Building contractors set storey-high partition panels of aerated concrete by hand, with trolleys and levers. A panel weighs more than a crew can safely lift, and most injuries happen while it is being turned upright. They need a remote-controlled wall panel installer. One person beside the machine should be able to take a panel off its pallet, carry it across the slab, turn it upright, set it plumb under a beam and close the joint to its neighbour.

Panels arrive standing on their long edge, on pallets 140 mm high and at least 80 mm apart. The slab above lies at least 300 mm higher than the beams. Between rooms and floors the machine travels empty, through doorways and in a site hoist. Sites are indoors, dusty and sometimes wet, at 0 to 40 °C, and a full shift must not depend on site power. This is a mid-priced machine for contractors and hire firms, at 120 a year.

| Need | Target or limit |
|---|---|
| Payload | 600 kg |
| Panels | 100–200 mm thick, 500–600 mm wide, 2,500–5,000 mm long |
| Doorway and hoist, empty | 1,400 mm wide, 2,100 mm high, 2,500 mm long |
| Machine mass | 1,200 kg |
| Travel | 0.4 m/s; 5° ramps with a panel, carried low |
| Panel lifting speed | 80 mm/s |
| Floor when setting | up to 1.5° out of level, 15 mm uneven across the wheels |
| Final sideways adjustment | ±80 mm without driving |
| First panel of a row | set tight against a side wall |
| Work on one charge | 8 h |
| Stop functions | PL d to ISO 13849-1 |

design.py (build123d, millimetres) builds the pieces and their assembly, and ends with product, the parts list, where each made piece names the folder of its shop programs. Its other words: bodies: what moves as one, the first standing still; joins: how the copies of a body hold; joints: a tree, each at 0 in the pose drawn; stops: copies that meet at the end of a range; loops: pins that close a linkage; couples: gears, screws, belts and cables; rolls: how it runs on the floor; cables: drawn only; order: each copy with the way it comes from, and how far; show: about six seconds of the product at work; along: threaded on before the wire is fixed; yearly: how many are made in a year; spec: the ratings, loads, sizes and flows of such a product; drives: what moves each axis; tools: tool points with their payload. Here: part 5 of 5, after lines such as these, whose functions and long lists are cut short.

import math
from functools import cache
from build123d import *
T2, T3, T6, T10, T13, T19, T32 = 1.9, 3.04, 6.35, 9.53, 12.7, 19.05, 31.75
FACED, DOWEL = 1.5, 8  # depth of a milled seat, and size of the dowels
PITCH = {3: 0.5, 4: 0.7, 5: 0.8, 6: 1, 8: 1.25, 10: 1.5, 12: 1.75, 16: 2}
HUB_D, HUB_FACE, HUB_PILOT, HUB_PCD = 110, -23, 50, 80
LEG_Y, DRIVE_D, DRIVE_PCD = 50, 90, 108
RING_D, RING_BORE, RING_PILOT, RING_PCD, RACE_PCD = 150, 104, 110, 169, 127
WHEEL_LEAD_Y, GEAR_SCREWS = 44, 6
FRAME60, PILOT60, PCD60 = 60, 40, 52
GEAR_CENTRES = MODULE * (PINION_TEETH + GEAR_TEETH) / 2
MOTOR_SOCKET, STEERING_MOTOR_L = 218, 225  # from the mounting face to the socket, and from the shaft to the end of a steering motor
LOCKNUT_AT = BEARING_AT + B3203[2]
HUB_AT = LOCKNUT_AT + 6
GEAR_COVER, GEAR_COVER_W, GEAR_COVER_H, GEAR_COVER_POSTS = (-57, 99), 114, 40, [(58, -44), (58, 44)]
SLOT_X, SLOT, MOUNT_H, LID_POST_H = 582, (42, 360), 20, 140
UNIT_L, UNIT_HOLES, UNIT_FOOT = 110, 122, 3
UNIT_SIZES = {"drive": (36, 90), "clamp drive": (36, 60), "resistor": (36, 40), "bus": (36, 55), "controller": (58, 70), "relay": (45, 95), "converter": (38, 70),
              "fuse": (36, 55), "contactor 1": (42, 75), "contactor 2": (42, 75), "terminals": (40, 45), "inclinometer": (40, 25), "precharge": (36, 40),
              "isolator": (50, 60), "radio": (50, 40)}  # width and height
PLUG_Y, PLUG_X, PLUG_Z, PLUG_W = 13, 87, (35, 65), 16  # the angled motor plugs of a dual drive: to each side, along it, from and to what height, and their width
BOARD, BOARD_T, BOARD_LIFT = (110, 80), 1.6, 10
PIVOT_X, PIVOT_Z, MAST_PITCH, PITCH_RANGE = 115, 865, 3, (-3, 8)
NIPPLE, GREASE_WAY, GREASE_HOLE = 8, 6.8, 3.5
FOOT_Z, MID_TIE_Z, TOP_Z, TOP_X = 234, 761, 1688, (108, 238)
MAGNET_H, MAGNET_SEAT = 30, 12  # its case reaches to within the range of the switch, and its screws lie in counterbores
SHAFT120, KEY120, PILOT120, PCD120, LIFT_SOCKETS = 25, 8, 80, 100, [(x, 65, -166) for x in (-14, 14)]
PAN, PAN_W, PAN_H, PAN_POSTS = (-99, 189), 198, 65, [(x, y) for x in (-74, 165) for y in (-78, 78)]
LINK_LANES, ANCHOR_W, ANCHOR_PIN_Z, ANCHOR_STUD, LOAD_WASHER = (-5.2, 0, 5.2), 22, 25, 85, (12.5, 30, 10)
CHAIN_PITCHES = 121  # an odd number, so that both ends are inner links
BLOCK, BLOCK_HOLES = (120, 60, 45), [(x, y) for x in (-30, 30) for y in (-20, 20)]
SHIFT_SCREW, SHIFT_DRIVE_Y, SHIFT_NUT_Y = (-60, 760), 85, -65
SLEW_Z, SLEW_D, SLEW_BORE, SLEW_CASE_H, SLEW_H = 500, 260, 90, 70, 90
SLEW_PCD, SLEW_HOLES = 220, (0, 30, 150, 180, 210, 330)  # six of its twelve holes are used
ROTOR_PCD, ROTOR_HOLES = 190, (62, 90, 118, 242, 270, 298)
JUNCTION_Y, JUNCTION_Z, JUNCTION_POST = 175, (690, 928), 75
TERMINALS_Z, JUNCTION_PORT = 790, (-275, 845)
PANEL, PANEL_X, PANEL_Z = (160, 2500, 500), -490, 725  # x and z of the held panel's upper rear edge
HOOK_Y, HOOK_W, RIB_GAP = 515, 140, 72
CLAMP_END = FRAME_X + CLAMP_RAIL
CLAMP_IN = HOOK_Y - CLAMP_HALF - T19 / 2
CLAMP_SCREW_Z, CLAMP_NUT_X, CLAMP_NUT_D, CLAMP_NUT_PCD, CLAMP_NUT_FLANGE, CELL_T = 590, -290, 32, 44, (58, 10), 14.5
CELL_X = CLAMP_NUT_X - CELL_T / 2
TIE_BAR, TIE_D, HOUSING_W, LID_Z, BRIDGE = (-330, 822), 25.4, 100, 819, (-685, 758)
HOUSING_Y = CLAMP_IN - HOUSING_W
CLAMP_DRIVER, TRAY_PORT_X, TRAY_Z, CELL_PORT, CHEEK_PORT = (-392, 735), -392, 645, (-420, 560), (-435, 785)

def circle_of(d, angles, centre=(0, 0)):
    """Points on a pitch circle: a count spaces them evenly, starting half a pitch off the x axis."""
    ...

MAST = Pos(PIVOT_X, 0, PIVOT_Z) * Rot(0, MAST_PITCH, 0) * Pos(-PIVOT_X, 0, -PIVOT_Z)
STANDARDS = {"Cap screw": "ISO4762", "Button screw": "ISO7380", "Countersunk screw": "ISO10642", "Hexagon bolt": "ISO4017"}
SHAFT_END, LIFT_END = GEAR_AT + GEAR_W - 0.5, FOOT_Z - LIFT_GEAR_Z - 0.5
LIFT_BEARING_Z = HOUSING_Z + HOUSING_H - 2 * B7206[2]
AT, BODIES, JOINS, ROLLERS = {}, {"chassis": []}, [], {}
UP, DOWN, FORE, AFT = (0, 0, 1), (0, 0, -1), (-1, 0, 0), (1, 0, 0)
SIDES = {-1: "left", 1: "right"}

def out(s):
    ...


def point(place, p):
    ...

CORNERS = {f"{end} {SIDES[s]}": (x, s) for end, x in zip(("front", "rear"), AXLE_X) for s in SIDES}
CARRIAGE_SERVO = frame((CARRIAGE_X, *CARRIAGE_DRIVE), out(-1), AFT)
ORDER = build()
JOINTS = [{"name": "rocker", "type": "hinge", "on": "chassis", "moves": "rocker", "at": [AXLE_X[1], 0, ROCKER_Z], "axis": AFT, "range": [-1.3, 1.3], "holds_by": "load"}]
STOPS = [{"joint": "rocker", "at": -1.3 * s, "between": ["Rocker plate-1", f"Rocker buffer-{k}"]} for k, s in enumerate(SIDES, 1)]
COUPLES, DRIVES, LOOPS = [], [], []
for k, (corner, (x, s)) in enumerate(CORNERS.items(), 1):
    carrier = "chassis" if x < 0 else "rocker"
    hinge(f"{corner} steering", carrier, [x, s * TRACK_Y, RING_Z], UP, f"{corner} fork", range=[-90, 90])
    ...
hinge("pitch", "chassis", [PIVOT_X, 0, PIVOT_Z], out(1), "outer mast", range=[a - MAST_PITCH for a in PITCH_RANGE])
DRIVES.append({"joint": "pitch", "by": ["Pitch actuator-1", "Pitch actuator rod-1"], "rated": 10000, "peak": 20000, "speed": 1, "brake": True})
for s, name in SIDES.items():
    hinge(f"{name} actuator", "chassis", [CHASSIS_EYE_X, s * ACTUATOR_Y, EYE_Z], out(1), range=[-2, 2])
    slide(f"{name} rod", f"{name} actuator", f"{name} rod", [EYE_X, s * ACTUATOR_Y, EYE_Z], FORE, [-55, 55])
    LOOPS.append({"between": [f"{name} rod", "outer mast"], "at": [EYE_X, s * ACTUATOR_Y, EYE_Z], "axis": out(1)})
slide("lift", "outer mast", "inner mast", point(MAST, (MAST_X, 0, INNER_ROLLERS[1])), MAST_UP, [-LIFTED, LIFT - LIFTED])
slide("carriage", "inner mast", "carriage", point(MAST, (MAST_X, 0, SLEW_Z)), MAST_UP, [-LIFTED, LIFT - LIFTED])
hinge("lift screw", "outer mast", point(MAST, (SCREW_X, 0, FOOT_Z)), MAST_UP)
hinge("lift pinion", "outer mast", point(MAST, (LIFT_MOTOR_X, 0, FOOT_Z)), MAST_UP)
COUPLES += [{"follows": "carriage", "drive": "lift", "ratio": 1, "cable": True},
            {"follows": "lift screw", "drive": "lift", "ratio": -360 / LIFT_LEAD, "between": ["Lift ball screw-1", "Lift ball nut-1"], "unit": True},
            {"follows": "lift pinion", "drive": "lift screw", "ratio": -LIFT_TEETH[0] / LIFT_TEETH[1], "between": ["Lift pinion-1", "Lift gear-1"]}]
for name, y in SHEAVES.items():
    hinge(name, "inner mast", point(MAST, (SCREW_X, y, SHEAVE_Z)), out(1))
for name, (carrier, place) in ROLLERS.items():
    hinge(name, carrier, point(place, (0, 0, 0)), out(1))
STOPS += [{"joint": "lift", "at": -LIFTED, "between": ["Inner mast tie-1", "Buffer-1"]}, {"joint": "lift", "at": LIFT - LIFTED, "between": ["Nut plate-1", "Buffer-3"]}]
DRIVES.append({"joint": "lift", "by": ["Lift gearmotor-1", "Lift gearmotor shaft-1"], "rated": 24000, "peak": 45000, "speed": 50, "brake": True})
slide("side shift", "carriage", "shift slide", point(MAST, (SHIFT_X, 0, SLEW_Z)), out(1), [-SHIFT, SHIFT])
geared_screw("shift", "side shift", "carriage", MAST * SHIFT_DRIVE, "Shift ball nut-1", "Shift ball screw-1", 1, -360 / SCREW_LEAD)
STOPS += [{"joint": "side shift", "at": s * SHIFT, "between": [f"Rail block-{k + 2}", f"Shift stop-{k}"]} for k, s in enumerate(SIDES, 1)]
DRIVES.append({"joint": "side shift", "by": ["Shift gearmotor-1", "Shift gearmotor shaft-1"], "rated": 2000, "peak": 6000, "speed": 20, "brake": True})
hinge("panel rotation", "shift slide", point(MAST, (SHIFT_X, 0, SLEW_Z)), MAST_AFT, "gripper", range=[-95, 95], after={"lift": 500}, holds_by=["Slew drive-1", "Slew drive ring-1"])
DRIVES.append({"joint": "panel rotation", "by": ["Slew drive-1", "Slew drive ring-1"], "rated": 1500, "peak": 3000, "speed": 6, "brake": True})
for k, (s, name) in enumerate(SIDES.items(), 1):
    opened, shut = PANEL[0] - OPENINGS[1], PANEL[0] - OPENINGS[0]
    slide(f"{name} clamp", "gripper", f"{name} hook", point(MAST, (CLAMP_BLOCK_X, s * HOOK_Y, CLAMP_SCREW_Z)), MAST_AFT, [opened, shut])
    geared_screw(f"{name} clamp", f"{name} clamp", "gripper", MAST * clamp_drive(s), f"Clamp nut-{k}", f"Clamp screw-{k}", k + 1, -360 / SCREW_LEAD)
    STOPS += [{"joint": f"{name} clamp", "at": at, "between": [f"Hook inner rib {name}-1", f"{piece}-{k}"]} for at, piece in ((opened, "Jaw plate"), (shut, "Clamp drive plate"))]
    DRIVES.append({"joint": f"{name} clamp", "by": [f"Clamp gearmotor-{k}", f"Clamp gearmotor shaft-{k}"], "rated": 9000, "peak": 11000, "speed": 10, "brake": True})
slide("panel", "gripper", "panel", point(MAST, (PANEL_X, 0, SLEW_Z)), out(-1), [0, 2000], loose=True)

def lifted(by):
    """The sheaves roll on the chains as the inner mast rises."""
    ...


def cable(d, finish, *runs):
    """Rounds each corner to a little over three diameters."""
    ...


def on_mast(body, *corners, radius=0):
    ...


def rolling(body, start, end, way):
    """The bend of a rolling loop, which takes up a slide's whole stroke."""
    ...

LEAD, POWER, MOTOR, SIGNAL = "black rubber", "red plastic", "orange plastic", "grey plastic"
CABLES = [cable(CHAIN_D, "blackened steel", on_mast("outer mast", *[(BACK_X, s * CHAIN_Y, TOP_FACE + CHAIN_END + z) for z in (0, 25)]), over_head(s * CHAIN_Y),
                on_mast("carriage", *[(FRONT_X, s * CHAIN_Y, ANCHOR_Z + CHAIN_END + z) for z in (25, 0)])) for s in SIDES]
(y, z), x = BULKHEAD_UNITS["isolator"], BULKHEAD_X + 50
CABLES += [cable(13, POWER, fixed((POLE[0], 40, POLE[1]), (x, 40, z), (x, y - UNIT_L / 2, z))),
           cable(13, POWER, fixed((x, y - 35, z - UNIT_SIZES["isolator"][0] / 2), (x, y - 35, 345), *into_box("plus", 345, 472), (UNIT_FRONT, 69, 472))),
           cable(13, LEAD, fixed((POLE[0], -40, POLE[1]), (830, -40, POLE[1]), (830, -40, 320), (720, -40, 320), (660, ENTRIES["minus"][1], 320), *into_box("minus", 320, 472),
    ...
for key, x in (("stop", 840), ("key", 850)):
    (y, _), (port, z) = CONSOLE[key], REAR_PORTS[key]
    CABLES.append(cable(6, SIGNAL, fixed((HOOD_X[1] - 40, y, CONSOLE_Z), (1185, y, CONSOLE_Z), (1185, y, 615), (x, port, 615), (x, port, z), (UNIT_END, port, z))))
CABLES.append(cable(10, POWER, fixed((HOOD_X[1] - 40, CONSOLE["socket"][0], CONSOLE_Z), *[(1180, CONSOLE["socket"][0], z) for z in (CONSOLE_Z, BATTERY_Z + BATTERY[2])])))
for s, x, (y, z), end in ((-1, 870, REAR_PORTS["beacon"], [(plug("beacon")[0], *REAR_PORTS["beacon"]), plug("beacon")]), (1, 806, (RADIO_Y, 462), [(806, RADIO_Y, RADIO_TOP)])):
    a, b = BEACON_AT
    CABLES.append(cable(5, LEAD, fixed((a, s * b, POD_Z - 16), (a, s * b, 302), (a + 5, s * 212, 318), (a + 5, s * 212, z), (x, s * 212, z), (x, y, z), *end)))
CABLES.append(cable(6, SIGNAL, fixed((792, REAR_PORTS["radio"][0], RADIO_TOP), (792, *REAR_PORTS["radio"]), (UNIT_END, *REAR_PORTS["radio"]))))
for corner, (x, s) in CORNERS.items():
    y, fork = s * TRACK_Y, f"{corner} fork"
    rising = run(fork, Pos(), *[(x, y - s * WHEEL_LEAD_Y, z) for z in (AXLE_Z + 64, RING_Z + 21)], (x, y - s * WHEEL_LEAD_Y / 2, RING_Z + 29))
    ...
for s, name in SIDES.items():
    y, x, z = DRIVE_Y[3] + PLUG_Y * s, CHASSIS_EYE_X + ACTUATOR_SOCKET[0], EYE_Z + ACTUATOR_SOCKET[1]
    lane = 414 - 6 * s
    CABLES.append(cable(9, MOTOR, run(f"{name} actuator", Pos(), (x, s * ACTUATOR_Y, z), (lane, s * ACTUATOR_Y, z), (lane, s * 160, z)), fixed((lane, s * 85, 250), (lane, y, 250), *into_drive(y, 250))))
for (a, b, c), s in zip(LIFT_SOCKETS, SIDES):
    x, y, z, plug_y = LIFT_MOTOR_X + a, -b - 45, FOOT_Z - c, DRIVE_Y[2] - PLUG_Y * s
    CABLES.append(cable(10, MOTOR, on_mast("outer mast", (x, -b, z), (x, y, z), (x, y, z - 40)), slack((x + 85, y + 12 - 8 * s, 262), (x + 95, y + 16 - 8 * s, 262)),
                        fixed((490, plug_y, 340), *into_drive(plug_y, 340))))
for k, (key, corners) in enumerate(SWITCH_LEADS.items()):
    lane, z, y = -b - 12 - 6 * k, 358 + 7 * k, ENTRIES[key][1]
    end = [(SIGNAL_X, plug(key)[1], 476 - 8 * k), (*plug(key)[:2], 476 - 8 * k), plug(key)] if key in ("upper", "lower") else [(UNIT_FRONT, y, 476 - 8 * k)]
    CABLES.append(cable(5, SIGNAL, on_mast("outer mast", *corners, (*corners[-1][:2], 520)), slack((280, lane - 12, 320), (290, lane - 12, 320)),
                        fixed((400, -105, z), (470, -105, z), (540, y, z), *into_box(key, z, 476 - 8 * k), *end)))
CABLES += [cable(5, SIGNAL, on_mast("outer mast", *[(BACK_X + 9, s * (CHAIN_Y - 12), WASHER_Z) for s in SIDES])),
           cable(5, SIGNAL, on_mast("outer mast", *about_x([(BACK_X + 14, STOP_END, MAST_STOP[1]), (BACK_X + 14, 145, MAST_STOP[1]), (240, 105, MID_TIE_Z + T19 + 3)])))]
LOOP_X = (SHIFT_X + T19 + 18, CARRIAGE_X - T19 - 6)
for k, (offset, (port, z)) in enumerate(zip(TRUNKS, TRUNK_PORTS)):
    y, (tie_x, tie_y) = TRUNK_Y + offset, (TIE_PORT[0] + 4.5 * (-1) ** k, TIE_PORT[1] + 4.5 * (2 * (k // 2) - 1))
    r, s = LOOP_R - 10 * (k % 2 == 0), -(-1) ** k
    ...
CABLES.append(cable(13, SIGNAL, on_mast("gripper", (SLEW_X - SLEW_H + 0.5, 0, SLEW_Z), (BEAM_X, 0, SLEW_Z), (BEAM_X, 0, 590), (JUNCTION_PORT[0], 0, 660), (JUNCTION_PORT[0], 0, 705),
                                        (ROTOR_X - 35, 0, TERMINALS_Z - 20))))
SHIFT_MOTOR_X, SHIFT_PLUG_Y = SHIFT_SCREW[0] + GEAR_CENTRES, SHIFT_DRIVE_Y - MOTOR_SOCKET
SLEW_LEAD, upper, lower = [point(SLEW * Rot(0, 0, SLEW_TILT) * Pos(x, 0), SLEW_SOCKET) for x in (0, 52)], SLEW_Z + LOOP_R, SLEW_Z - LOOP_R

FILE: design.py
(x, y, z), low = point(CARRIAGE_SERVO, (PLUG_X, -PLUG_Y - PLUG_W / 2, sum(PLUG_Z) / 2)), point(CARRIAGE_SERVO, (PLUG_X, PLUG_Y, PLUG_Z[1]))
CABLES += [cable(9, MOTOR, on_mast("carriage", (SHIFT_MOTOR_X, SHIFT_PLUG_Y, SHIFT_SCREW[1] - 28), (SHIFT_MOTOR_X, SHIFT_PLUG_Y, 700), (SHIFT_MOTOR_X, -88, 650), (SHIFT_MOTOR_X, -88, 570),
                                   (low[0] + 30, y, 510), (low[0] + 30, y, low[2]), low)),
           cable(10, MOTOR, on_mast("shift slide", *SLEW_LEAD, (SLEW_LEAD[0][0], -225, upper), (LOOP_X[1], -225, upper), (LOOP_X[1], -135, upper)),
                 rolling("carriage", (LOOP_X[1], -25, upper), (LOOP_X[1], -25, lower), out(1)),
                 on_mast("carriage", (LOOP_X[1], -78, lower), (LOOP_X[1], y, lower), (LOOP_X[1], y, 492), (x, y, 492), (x, y, z)))]
for s, name in SIDES.items():
    (a, b), middle, drive = JUNCTION_PORT, s * (HOUSING_Y + HOUSING_W / 2), [CLAMP_DRIVER[1] + k * UNIT_SIZES["clamp drive"][0] / 2 for k in (-1, 1)]
    gap, (port, z), (x, high), upper = s * (HOOK_Y - RIB_GAP / 2 - T13 + FACED - BLOCK[2] / 2), CELL_PORT, CHEEK_PORT, CLAMP_SCREW_Z + 32
    CABLES += [cable(10, POWER, on_mast("gripper", (a + 15, s * UNIT_L / 2, TERMINALS_Z), (a + 15, s * 85, TERMINALS_Z), (a, s * 135, b), (a, s * 222, b), (a - 15, s * 222, 600),
                                        (x + 45, s * (HOUSING_Y - 42), 600), (x, s * (HOUSING_Y - 42), high), (x, s * (CLAMP_IN - 30), high), (x, s * (CLAMP_IN - 30), drive[1]))),
               cable(9, MOTOR, on_mast("gripper", *[(CLAMP_END - MOTOR_SOCKET, y, z) for y, z in ((s * HOOK_Y, CLAMP_SCREW_Z - GEAR_CENTRES - 28), (s * HOOK_Y, 415))],
                                       *[(TRAY_PORT_X + 7, middle, z) for z in (415, drive[0])])),
               cable(4, SIGNAL, on_mast(f"{name} hook", (CELL_X, s * (HOOK_Y - 29), CLAMP_SCREW_Z), (CELL_X, gap, CLAMP_SCREW_Z), (CELL_X, gap, upper), (CELL_X + 13, gap, upper)),
                     rolling(f"{name} hook", (CELL_X + 65, gap, upper), (CELL_X + 65, gap, z), AFT),
                     on_mast("gripper", (port + 13, gap, z), (port, gap, z), (port, middle, z), (TRAY_PORT_X - 6, middle, 615), (TRAY_PORT_X - 6, middle, drive[0])))]

# ======== Pieces

BLACK, RED, GREY, ZINC, BLACKENED = "#16181d paint", "#e8262d paint", "light grey paint", "zinc steel", "blackened steel"
S355 = "structural steel S355"
S235 = "mild steel S235"
DC01 = "steel DC01"
C45 = "steel C45"
CRMO = "alloy steel 42CrMo4"
BRONZE = "phosphor bronze"
POM = "acetal (POM)"
AL = "aluminium 5052-H32"
RUBBER = "rubber NR"
FR4 = "FR4"
TYRE = "press-on polyurethane tyre 200 x 70 x 160 on a steel band"
WHEEL_DRIVE = "servo wheel drive 48 V 750 W, output 130 N m, planetary hub gearbox 60:1, encoder, brake 140 N m at the output"
STEERING_RING = "sealed four-point ball slewing ring bearing 104 x 196 x 30, outside teeth module 2"
STEERING_MOTOR = "servo gearmotor 48 V 400 W, output 70 N m, right-angle planetary gearbox 64:1 with taper roller output bearings, absolute encoder, angled plug"
SHIFT_MOTOR = "servo gearmotor 48 V 400 W, output 4.8 N m, planetary gearbox 4:1, multiturn encoder, brake 5 N m at the output"
CLAMP_MOTOR = "servo gearmotor 48 V 400 W, output 12 N m, planetary gearbox 10:1, multiturn encoder, brake 13 N m at the output"
LIFT_MOTOR = "servo gearmotor 48 V 1500 W, output 23 N m, planetary gearbox 5:1, multiturn encoder, brake 40 N m at the output"
ACTUATOR = "servo linear actuator 10 kN, stroke 110, 48 V 400 W, 30:1, holding brake, encoder, end switches"
LIFT_SCREW = "ball screw 40 x 10, ends machined, flanged nut with safety nut, wipers and spherical seat"
SHIFT_BALL_SCREW = "ball screw 25 x 5, end machined, flanged nut with wipers"
CLAMP_SCREW = "trapezoidal lead screw Tr24 x 5, self-locking, end machined, flanged bronze nut"
SLEW_DRIVE = "enclosed worm slew drive 75:1 with planetary gearbox 40:1, braked servo 48 V 750 W, output 2100 N m, output encoder"
MAST_ROLLER = "sealed mast roller bearing 35 x 76 x 19, graded in steps of 0.5 to its channel"
CHAIN = f"leaf chain BL534, {CHAIN_PITCHES} pitches, with an M12 anchor bolt, pin and split pin at each end"
SLIP_RING = "slip ring 60 mm, 2 x 30 A at 48 V, 6 signal ways for CAN, 24 V and STO, IP65"
FLUSH_HANDLE = "snap-in flush handle 136 x 62"
BEACON = "LED beacon 24 V 3 W with sounder, M20 stud"
CENTRE = [(0, 0)]


def made(material, finish, *names):
    return {name: {"folder": name.lower().replace(" ", "_"), "material": material, "finish": finish} for name in names}


def threads(d, points, start, end, male=False, pitch=None):
    return [{"male": male, "d": d, "pitch": pitch or PITCH[d], "from": [x, y, start], "to": [x, y, end]} for x, y in points]


def stud(d, length, pitch=None):
    return threads(d, CENTRE, 0, -length, True, pitch)


END_THREAD = threads(6, CENTRE, SHAFT_END, SHAFT_END - 15)
SCREW_THREADS = END_THREAD + threads(17, CENTRE, HUB_AT, LOCKNUT_AT - 1, True, 1)
PIECES = {
    **made(S355, BLACK, "Floor plate", "Side plate", "Sling horn", "Side gusset", "Side skirt", "Rear skirt", "Nose plate", "Wheel web", "Wheel plate", "Bulkhead",
           "Chassis lug", "Rocker post", "Rocker plate", "Rocker web", "Fork plate", "Fork leg", "Foot plate", "Foot cheek", "Foot lug", "Mid tie", "Pivot lug",
           "Top cheek", "Top web", "Inner mast tie", "Nut plate", "Nut gusset", "Head cheek", "Head tie", "Carriage plate", "Carriage cheek", "Anchor lug", "Shift plate",
           "Shift nut bracket", "Rotor plate", "Beam flange", "Clamp inner plate left", "Clamp inner plate right", "Clamp outer plate", "Jaw plate", "Finger plate", "Hook arm",
           "Hook inner rib left", "Hook inner rib right", "Shift drive foot",
           "Hook outer rib", "Hook nut plate", "Keeper", "Battery tray", "Top plate", "Guide block", "Shift drive plate", "Junction plate", "Clamp drive plate",
           "Housing cheek", "Cross tube", "Beam", "Outer mast channel left", "Outer mast channel right", "Inner mast channel", "Box post", "Hook bridge", "Tie bar",
           "Roller stub"),
    **made(S355, ZINC, "Shift stop", "Cable slider"),
    **made(S235, BLACK, "Counterweight"),
    **made(S235, ZINC, "Shaft washer", "Housing cap", "Pad back", "Cleat", "Long spacer"),
    **made(S235, BLACKENED, "End washer"),
    **made(DC01, RED, "Deck", "Front cover wall", "Rear cover wall", "Hood cheek", "Fender cheek", "Front cover", "Rear cover", "Hood", "Fender left", "Fender right",
           "Pod left", "Pod right"),
    **made(DC01, GREY, "Control box", "Control lid"),
    **made(AL, "aluminium", "Control plate"),
    **made(DC01, BLACK, "Guard left", "Guard right", "Junction box", "Junction cap", "Housing lid left", "Housing lid right", "Head cap", "Housing tray", "Head guard",
           "Gear pan", "Gear cover", "Pinion guard"),
    **made(BRONZE, "bronze", "Bush", "Thrust pad"),
    **made(C45, ZINC, "Pivot pin", "Rocker pin", "Eye pin"),
    **made(C45, BLACKENED, "Sheave shaft", "Sheave"),
    **made(S355, BLACKENED, "Rim", "Bearing housing", "Bearing cap", "Short spacer"),
    **made(POM, "black plastic", "Cable pulley", "Wear pad"),
    **made(CRMO, BLACKENED, "Pinion", "Steering pinion", "Screw gear", "Lift gear", "Lift pinion"),
    **made(RUBBER, "black rubber", "Grip pad"),
    **made(FR4, "green", "IO board"),
    "Tyre": {"bought": TYRE, "finish": "black rubber", "grams": 720, "material": "TPU"},
    "Tyre band": {"bought": TYRE, "finish": BLACKENED, "grams": 1420, "material": "steel"},
    "Small grommet": {"bought": "rubber grommet for a 12 mm hole in 2 mm sheet", "finish": "black rubber", "grams": 4, "material": "rubber"},
    "Large grommet": {"bought": "rubber grommet for a 20 mm hole in 2 mm sheet", "finish": "black rubber", "grams": 4, "material": "rubber"},
    "Tray grommet": {"bought": "rubber grommet for a 40 mm hole in 2 mm sheet", "finish": "black rubber", "grams": 4, "material": "rubber"},
    "Beam grommet": {"bought": "rubber grommet for a 40 mm hole in 6 mm plate", "finish": "black rubber", "grams": 8, "material": "rubber"},
    "Plate grommet": {"bought": "rubber grommet for a 36 mm hole in 19 mm plate", "finish": "black rubber", "grams": 8, "material": "rubber"},
    "Lead grommet": {"bought": "rubber grommet for a 14 mm hole in 19 mm plate", "finish": "black rubber", "grams": 8, "material": "rubber"},
    "Rib grommet": {"bought": "rubber grommet for a 11 mm hole in 11 mm plate", "finish": "black rubber", "grams": 8, "material": "rubber"},
    "Trunk grommet": {"bought": "rubber grommet for a 14 mm hole in 2 mm sheet", "finish": "black rubber", "grams": 4, "material": "rubber"},
    "Fork grommet": {"bought": "rubber grommet for a 18 mm hole in 13 mm plate", "finish": "black rubber", "grams": 6, "material": "rubber"},
    "Cheek grommet": {"bought": "rubber grommet for a 18 mm hole in 6 mm plate", "finish": "black rubber", "grams": 4, "material": "rubber"},
    "Cable entry plate": {"bought": "membrane cable entry plate 42 x 360, IP65, pierced for its leads", "finish": "black rubber", "grams": 70, "material": "rubber"},
    "Lid seal": {"bought": "self-gripping edge seal for 2 mm sheet, EPDM foam, joined to a frame", "finish": "black rubber", "grams": 60, "material": "foam"},
    "Cable clamp": {"bought": "split cable clamp for four 8 mm cables, polyamide", "finish": "black plastic", "grams": 22, "material": "PA6"},
    "Wheel drive": {"bought": WHEEL_DRIVE, "finish": "dark grey paint", "grams": 6200, "threads": threads(10, circle_of(DRIVE_PCD, 4), LEG_Y, 38)},
    "Wheel drive hub": {"bought": WHEEL_DRIVE, "finish": BLACKENED, "grams": 2600, "threads": threads(8, circle_of(HUB_PCD, 6), HUB_FACE, HUB_FACE + 16)},
    "Steering ring gear": {"bought": STEERING_RING, "finish": "steel", "grams": 2000, "threads": threads(8, circle_of(RING_PCD, GEAR_SCREWS), 0, 18)},
    "Steering ring race": {"bought": STEERING_RING, "finish": "steel", "grams": 1900, "threads": threads(8, circle_of(RACE_PCD, 6), 0, -19)},
    "Steering gearmotor": {"bought": STEERING_MOTOR, "finish": "dark grey paint", "grams": 3100, "threads": threads(5, circle_of(PCD60, 4), 0, -13)},
    "Steering gearmotor shaft": {"bought": STEERING_MOTOR, "finish": "steel", "grams": 100, "threads": END_THREAD},
    "Steering motor plug": {"bought": STEERING_MOTOR, "finish": "chrome", "grams": 110},
    "Shift gearmotor": {"bought": SHIFT_MOTOR, "finish": "dark grey paint", "grams": 2600, "threads": threads(5, circle_of(PCD60, 4), 0, -13)},
    "Shift gearmotor shaft": {"bought": SHIFT_MOTOR, "finish": "steel", "grams": 100, "threads": END_THREAD},
    "Clamp gearmotor": {"bought": CLAMP_MOTOR, "finish": "dark grey paint", "grams": 2600, "threads": threads(5, circle_of(PCD60, 4), 0, -13)},
    "Clamp gearmotor shaft": {"bought": CLAMP_MOTOR, "finish": "steel", "grams": 100, "threads": END_THREAD},
    "Lift gearmotor": {"bought": LIFT_MOTOR, "finish": "dark grey paint", "grams": 15500, "threads": threads(10, circle_of(PCD120, 4), 0, -26)},
    "Lift gearmotor shaft": {"bought": LIFT_MOTOR, "finish": "steel", "grams": 450, "threads": threads(10, CENTRE, LIFT_END, LIFT_END - 25)},
    "Pitch actuator": {"bought": ACTUATOR, "finish": "dark grey paint", "grams": 8500},
    "Pitch actuator rod": {"bought": ACTUATOR, "finish": "chrome", "grams": 2000},
    "Lift ball screw": {"bought": LIFT_SCREW, "finish": "steel", "grams": 13800, "threads": threads(10, CENTRE, LIFT_END, LIFT_END - 25) + threads(30, CENTRE, FOOT_Z - LIFT_BEARING_Z - 42, FOOT_Z - LIFT_BEARING_Z - 32, True, 1.5)},
    "Lift ball nut": {"bought": LIFT_SCREW, "finish": "steel", "grams": 1900},
    "Lift nut seat": {"bought": LIFT_SCREW, "finish": "steel", "grams": 250},
    "Shift ball screw": {"bought": SHIFT_BALL_SCREW, "finish": "steel", "grams": 1000, "threads": SCREW_THREADS},
    "Shift ball nut": {"bought": SHIFT_BALL_SCREW, "finish": "steel", "grams": 380},
    "Clamp screw": {"bought": CLAMP_SCREW, "finish": "steel", "grams": 900, "threads": SCREW_THREADS},
    "Clamp nut": {"bought": CLAMP_SCREW, "finish": "bronze", "grams": 300},
    "Slew drive": {"bought": SLEW_DRIVE, "finish": BLACK, "grams": 25000, "threads": threads(12, circle_of(SLEW_PCD, 12), 0, 20)},
    "Slew drive ring": {"bought": SLEW_DRIVE, "finish": BLACK, "grams": 8000, "threads": threads(12, circle_of(ROTOR_PCD, ROTOR_HOLES), SLEW_H, SLEW_H - 18)},
    "Slip ring": {"bought": SLIP_RING, "finish": "aluminium", "grams": 600},
    "Slip ring rotor": {"bought": SLIP_RING, "finish": "aluminium", "grams": 150},
    "Screw bearing inner ring": {"bought": "double-row angular contact ball bearing 3203-2RS 17 x 40 x 17.5", "finish": "steel", "grams": 35},
    "Screw bearing outer ring": {"bought": "double-row angular contact ball bearing 3203-2RS 17 x 40 x 17.5", "finish": "steel", "grams": 65},
    "Thrust bearing inner ring": {"bought": "angular contact ball bearing 7206-B-2RS 30 x 62 x 16", "finish": "steel", "grams": 70},
    "Thrust bearing outer ring": {"bought": "angular contact ball bearing 7206-B-2RS 30 x 62 x 16", "finish": "steel", "grams": 130},
    "Foot bearing inner ring": {"bought": "ball bearing 6206-2RS 30 x 62 x 16", "finish": "steel", "grams": 70},
    "Foot bearing outer ring": {"bought": "ball bearing 6206-2RS 30 x 62 x 16", "finish": "steel", "grams": 130},
    "Sheave bearing inner ring": {"bought": "ball bearing 6007-2RS 35 x 62 x 14", "finish": "steel", "grams": 52},
    "Sheave bearing outer ring": {"bought": "ball bearing 6007-2RS 35 x 62 x 14", "finish": "steel", "grams": 98},
    "Screw key": {"bought": "parallel key DIN 6885 A 5 x 5 x 16", "finish": "steel", "grams": 3},
    "Lift key": {"bought": "parallel key DIN 6885 A 8 x 7 x 32", "finish": "steel", "grams": 13},
    "Screw locknut": {"bought": "bearing locknut KM3 M17 x 1, self-locking", "finish": "steel", "grams": 13, "threads": threads(17, CENTRE, 0, 5, False, 1)},
    "Bearing locknut": {"bought": "bearing locknut KM6 M30 x 1.5, self-locking", "finish": "steel", "grams": 45, "threads": threads(30, CENTRE, 0, 7, False, 1.5)},
    "Roller shim": {"bought": "shim ring DIN 988 35 x 45 x 1, chosen at assembly", "finish": "steel", "grams": 5},
    "Pivot shim": {"bought": "shim rings DIN 988 40 x 50, a pack of 3 mm, chosen at assembly", "finish": "steel", "grams": 17},
    "Mast roller inner ring": {"bought": MAST_ROLLER, "finish": "steel", "grams": 120},
    "Mast roller": {"bought": MAST_ROLLER, "finish": "steel", "grams": 330},
    "Shift rail": {"bought": "profile rail size 30, 476 long", "finish": "steel", "grams": 2100},
    "Clamp rail": {"bought": "profile rail size 30, 334 long", "finish": "steel", "grams": 1470},
    "Rail block": {"bought": "profile rail block size 30, long, with wipers", "finish": "steel", "grams": 1160, "threads": threads(8, BLOCK_HOLES, BLOCK[2], BLOCK[2] - 12)},
    "Chain anchor": {"bought": CHAIN, "finish": BLACKENED, "grams": 170, "threads": stud(12, ANCHOR_STUD)},
    "Chain end": {"bought": CHAIN, "finish": BLACKENED, "grams": 25},
    "Anchor pin": {"bought": CHAIN, "finish": "steel", "grams": 8},
    "Load washer": {"bought": "washer load cell 15 kN for M12, two channels, 24 V, CANopen Safety", "finish": "stainless steel", "grams": 60},
    "Load cell": {"bought": "annular compression load cell 15 kN, 4-20 mA", "finish": "stainless steel", "grams": 200},
    "Nut screw": {"bought": "shoulder screw ISO 7379 8 x 25, M6, thread lock", "finish": BLACKENED, "grams": 17, "threads": stud(6, 11)},
    "Slider guide": {"bought": "shoulder screw ISO 7379 8 x 80, M6, thread lock", "finish": BLACKENED, "grams": 39, "threads": stud(6, 11)},
    "Slider spring": {"bought": "compression spring EN 15800, wire 1.25, outside 11.25, 18.5 coils, free length 93.5, 1.3 N/mm", "finish": "steel", "grams": 6},
    "Grease nipple": {"bought": "grease nipple DIN 71412 A M8", "finish": ZINC, "grams": 5, "threads": stud(NIPPLE, 5.5)},
    "Lifting point": {"bought": "swivel lifting point M16, 1.5 t in any direction", "finish": ZINC, "grams": 380, "threads": stud(16, 18)},
    "Buffer": {"bought": "polyurethane buffer 30 x 15, M8 stud", "finish": "black rubber", "grams": 25, "threads": stud(8, 10)},
    "Rocker buffer": {"bought": "polyurethane buffer 30 x 40, M8 stud", "finish": "black rubber", "grams": 45, "threads": stud(8, 10)},
    "Rubber mount": {"bought": "anti-vibration mount 25 x 20, M6 male-female", "finish": "black rubber", "grams": 30, "threads": stud(6, 12) + threads(6, CENTRE, MOUNT_H, MOUNT_H - 9)},
    "Housing spacer": {"bought": "hexagon spacer M6 x 100, male-female", "finish": ZINC, "threads": stud(6, 10) + threads(6, CENTRE, HOUSING_W, HOUSING_W - 15), "material": "steel"},
    "Junction spacer": {"bought": "hexagon spacer M6 x 75, male-female", "finish": ZINC, "threads": stud(6, 6) + threads(6, CENTRE, JUNCTION_POST, JUNCTION_POST - 15), "material": "steel"},
    "Lid spacer": {"bought": "hexagon spacer M6 x 140, male-female", "finish": ZINC, "threads": stud(6, 6) + threads(6, CENTRE, LID_POST_H, LID_POST_H - 15), "material": "steel"},
    "Cover spacer": {"bought": "hexagon spacer M6 x 40, male-female", "finish": ZINC, "threads": stud(6, 10) + threads(6, CENTRE, GEAR_COVER_H, GEAR_COVER_H - 15), "material": "steel"},
    "Pan spacer": {"bought": "hexagon spacer M6 x 65, male-female", "finish": ZINC, "threads": stud(6, 10) + threads(6, CENTRE, PAN_H, PAN_H - 15), "material": "steel"},
    "Board spacer": {"bought": "hexagon spacer M3 x 10, male-female", "finish": ZINC, "threads": stud(3, 6) + threads(3, CENTRE, BOARD_LIFT, BOARD_LIFT - 7.5), "material": "steel"},
    "Battery": {"bought": "lithium iron phosphate battery 48 V 100 Ah with BMS and thermistors, 200 A, charging port fused 40 A", "finish": "dark grey paint", "grams": 46000},
    "Dual servo drive": {"bought": "dual servo drive 48 V 2 x 40 A, CAN, brake outputs, STO, safe stop 1, safely limited speed, angled plugs", "finish": "aluminium", "grams": 650},
    "Clamp servo drive": {"bought": "servo drive 48 V 20 A, CAN, brake output, STO, load cell input", "finish": "aluminium", "grams": 350},
    "Braking resistor": {"bought": "braking resistor 2 ohm 200 W with chopper, IP65", "finish": "aluminium", "grams": 400},
    "Bus block": {"bought": "terminal block with fused bus bars 48 V 200 A, 24 V and CAN", "finish": "grey plastic", "grams": 400},
    "Motion controller": {"bought": "motion controller 24 V 8 W with CAN", "finish": "dark grey paint", "grams": 500},
    "Safety relay": {"bought": "configurable safety controller 24 V 5 W, PL e: two-channel inputs, CANopen Safety, delayed relay outputs", "finish": "yellow plastic", "grams": 350},
    "Safety radio": {"bought": "safety radio receiver 2.4 GHz 24 V 4 W, PL d, two stop relays, CAN, IP65", "finish": "yellow plastic", "grams": 400},
    "Precharge relay": {"bought": "precharge relay 48 V 10 A with a resistor of 22 ohm 50 W, coil 24 V 1 W", "finish": "black plastic", "grams": 150},
    "Battery isolator": {"bought": "battery isolator switch 80 V 250 A, lockable", "finish": "red plastic", "grams": 400},
    "Converter": {"bought": "DC-DC converter 48 V to 24 V 300 W", "finish": "aluminium", "grams": 500},
    "Contactor": {"bought": "DC contactor 200 A with mirror contact, coil 24 V 3 W with suppressor", "finish": "black plastic", "grams": 450},
    "Main fuse": {"bought": "two-way fuse holder 80 V with a 200 A and a 10 A fuse", "finish": "black plastic", "grams": 150},
    "Terminal block": {"bought": "terminal block 48 V 40 A and CAN tee", "finish": "grey plastic", "grams": 150},
    "Inclinometer": {"bought": "two-axis safety inclinometer 24 V, CANopen Safety, IP67", "finish": "aluminium", "grams": 150},
    "Upper limit switch": {"bought": "inductive limit switch 24 V, flat, range 15 mm", "finish": "red plastic", "grams": 60},
    "Magnet": {"bought": f"switching magnet in its case 72 x 36 x {MAGNET_H}", "finish": "aluminium", "grams": 220},
    "Lower limit switch": {"bought": "inductive limit switch 24 V, range 20 mm, M8 stud", "finish": "red plastic", "grams": 110, "threads": stud(8, 10)},
    "Magnet switch": {"bought": "coded magnetic safety switch 24 V, two channels, range 10 mm, M6 stud", "finish": "aluminium", "grams": 60, "threads": stud(6, 10)},
    "Flush handle": {"bought": FLUSH_HANDLE, "finish": "black plastic", "grams": 60, "material": "PA6"},
    "Flush handle bar": {"bought": FLUSH_HANDLE, "finish": "chrome", "grams": 40},
    "Beacon base": {"bought": BEACON, "finish": "aluminium", "grams": 150, "threads": stud(20, 16, 1.5)},
    "Beacon lens": {"bought": BEACON, "finish": "#1c2f7a plastic", "grams": 90},
    "Antenna": {"bought": "external stub antenna 2.4 GHz on an SMA connector, M20 stud", "finish": "black plastic", "grams": 90, "threads": stud(20, 16, 1.5)},
    "Emergency stop button": {"bought": "emergency stop button 22 mm, two NC contacts, 24 V", "finish": "red plastic", "grams": 60, "threads": stud(22, 40, 1)},
    "Key switch": {"bought": "key switch 22 mm, 48 V 5 A", "finish": "chrome", "grams": 60, "threads": stud(22, 40, 1)},
    "Charging socket": {"bought": "charging socket 48 V 30 A with cap", "finish": "black plastic", "grams": 120, "threads": stud(36, 40, 1.5)},
    "Panel nut": {"bought": "ring nut M22 x 1", "finish": "black plastic", "grams": 4, "threads": threads(22, CENTRE, 0, 6, False, 1)},
    "Socket nut": {"bought": "ring nut M36 x 1.5", "finish": "black plastic", "grams": 8, "threads": threads(36, CENTRE, 0, 6, False, 1.5)},
    "Lock nut M16": {"bought": "ISO7040 M16"},
    "Lock nut M12": {"bought": "ISO7040 M12"},
    "Thin nut M20": {"bought": "ISO4035 M20x1.5"},
    "Washer M16": {"bought": "ISO7089 M16"},
    "Washer M10": {"bought": "large washer ISO 7093 M10, 10.5 x 30 x 2.5", "finish": ZINC, "material": "steel", "grams": 12},
    "Washer M8": {"bought": "ISO7089 M8"},
    "Dowel": {"bought": "ISO2338 8x32"},
    "Thin nut M12": {"bought": "ISO4035 M12"},
    "Wall panel": {"bought": "aerated concrete wall panel 2500 x 500 x 160", "finish": "#ecece6 paint", "grams": 110000, "material": "concrete", "prop": True},
    **{name: {"bought": f"{standard} {name.split()[2].strip(',')}", "finish": ZINC} for name in AT for kind, standard in STANDARDS.items() if name.startswith(kind)},
}

product = {
    "name": "Remote-controlled wall panel installation robot",
    "yearly": 120,
    "pieces": PIECES,
    "bodies": BODIES,
    "joins": JOINS,
    "joints": JOINTS,
    "stops": STOPS,
    "loops": LOOPS,
    "couples": COUPLES,
    "drives": DRIVES,
    "tools": [{"on": "Beam-1", "at": point(MAST, (PANEL_X - PANEL[0] / 2, 0, SLEW_Z)), "payload_kg": 600}],
    "rolls": {"along": FORE, "wheels": [[f"{corner} wheel", f"Tyre-{k}"] for k, corner in enumerate(CORNERS, 1)]},
    "cables": CABLES,
    "order": ORDER,
    "show": [{"move": {**lifted(150), "roll": 400}, "seconds": 1.2},
             {"move": {**lifted(650), **{f"{corner} steering": 60 for corner in CORNERS}}, "seconds": 1.4},
             {"move": {"panel rotation": 90}, "seconds": 1.8},
             {"move": {"pitch": -MAST_PITCH, "side shift": 90, **lifted(377)}, "seconds": 1.4},
             {"move": {"left clamp": -80, "right clamp": -80}, "seconds": 0.8}],
    "spec": {"grams": 1200000, "volts": 48, "watts": 550, "run_hours": 8},
}
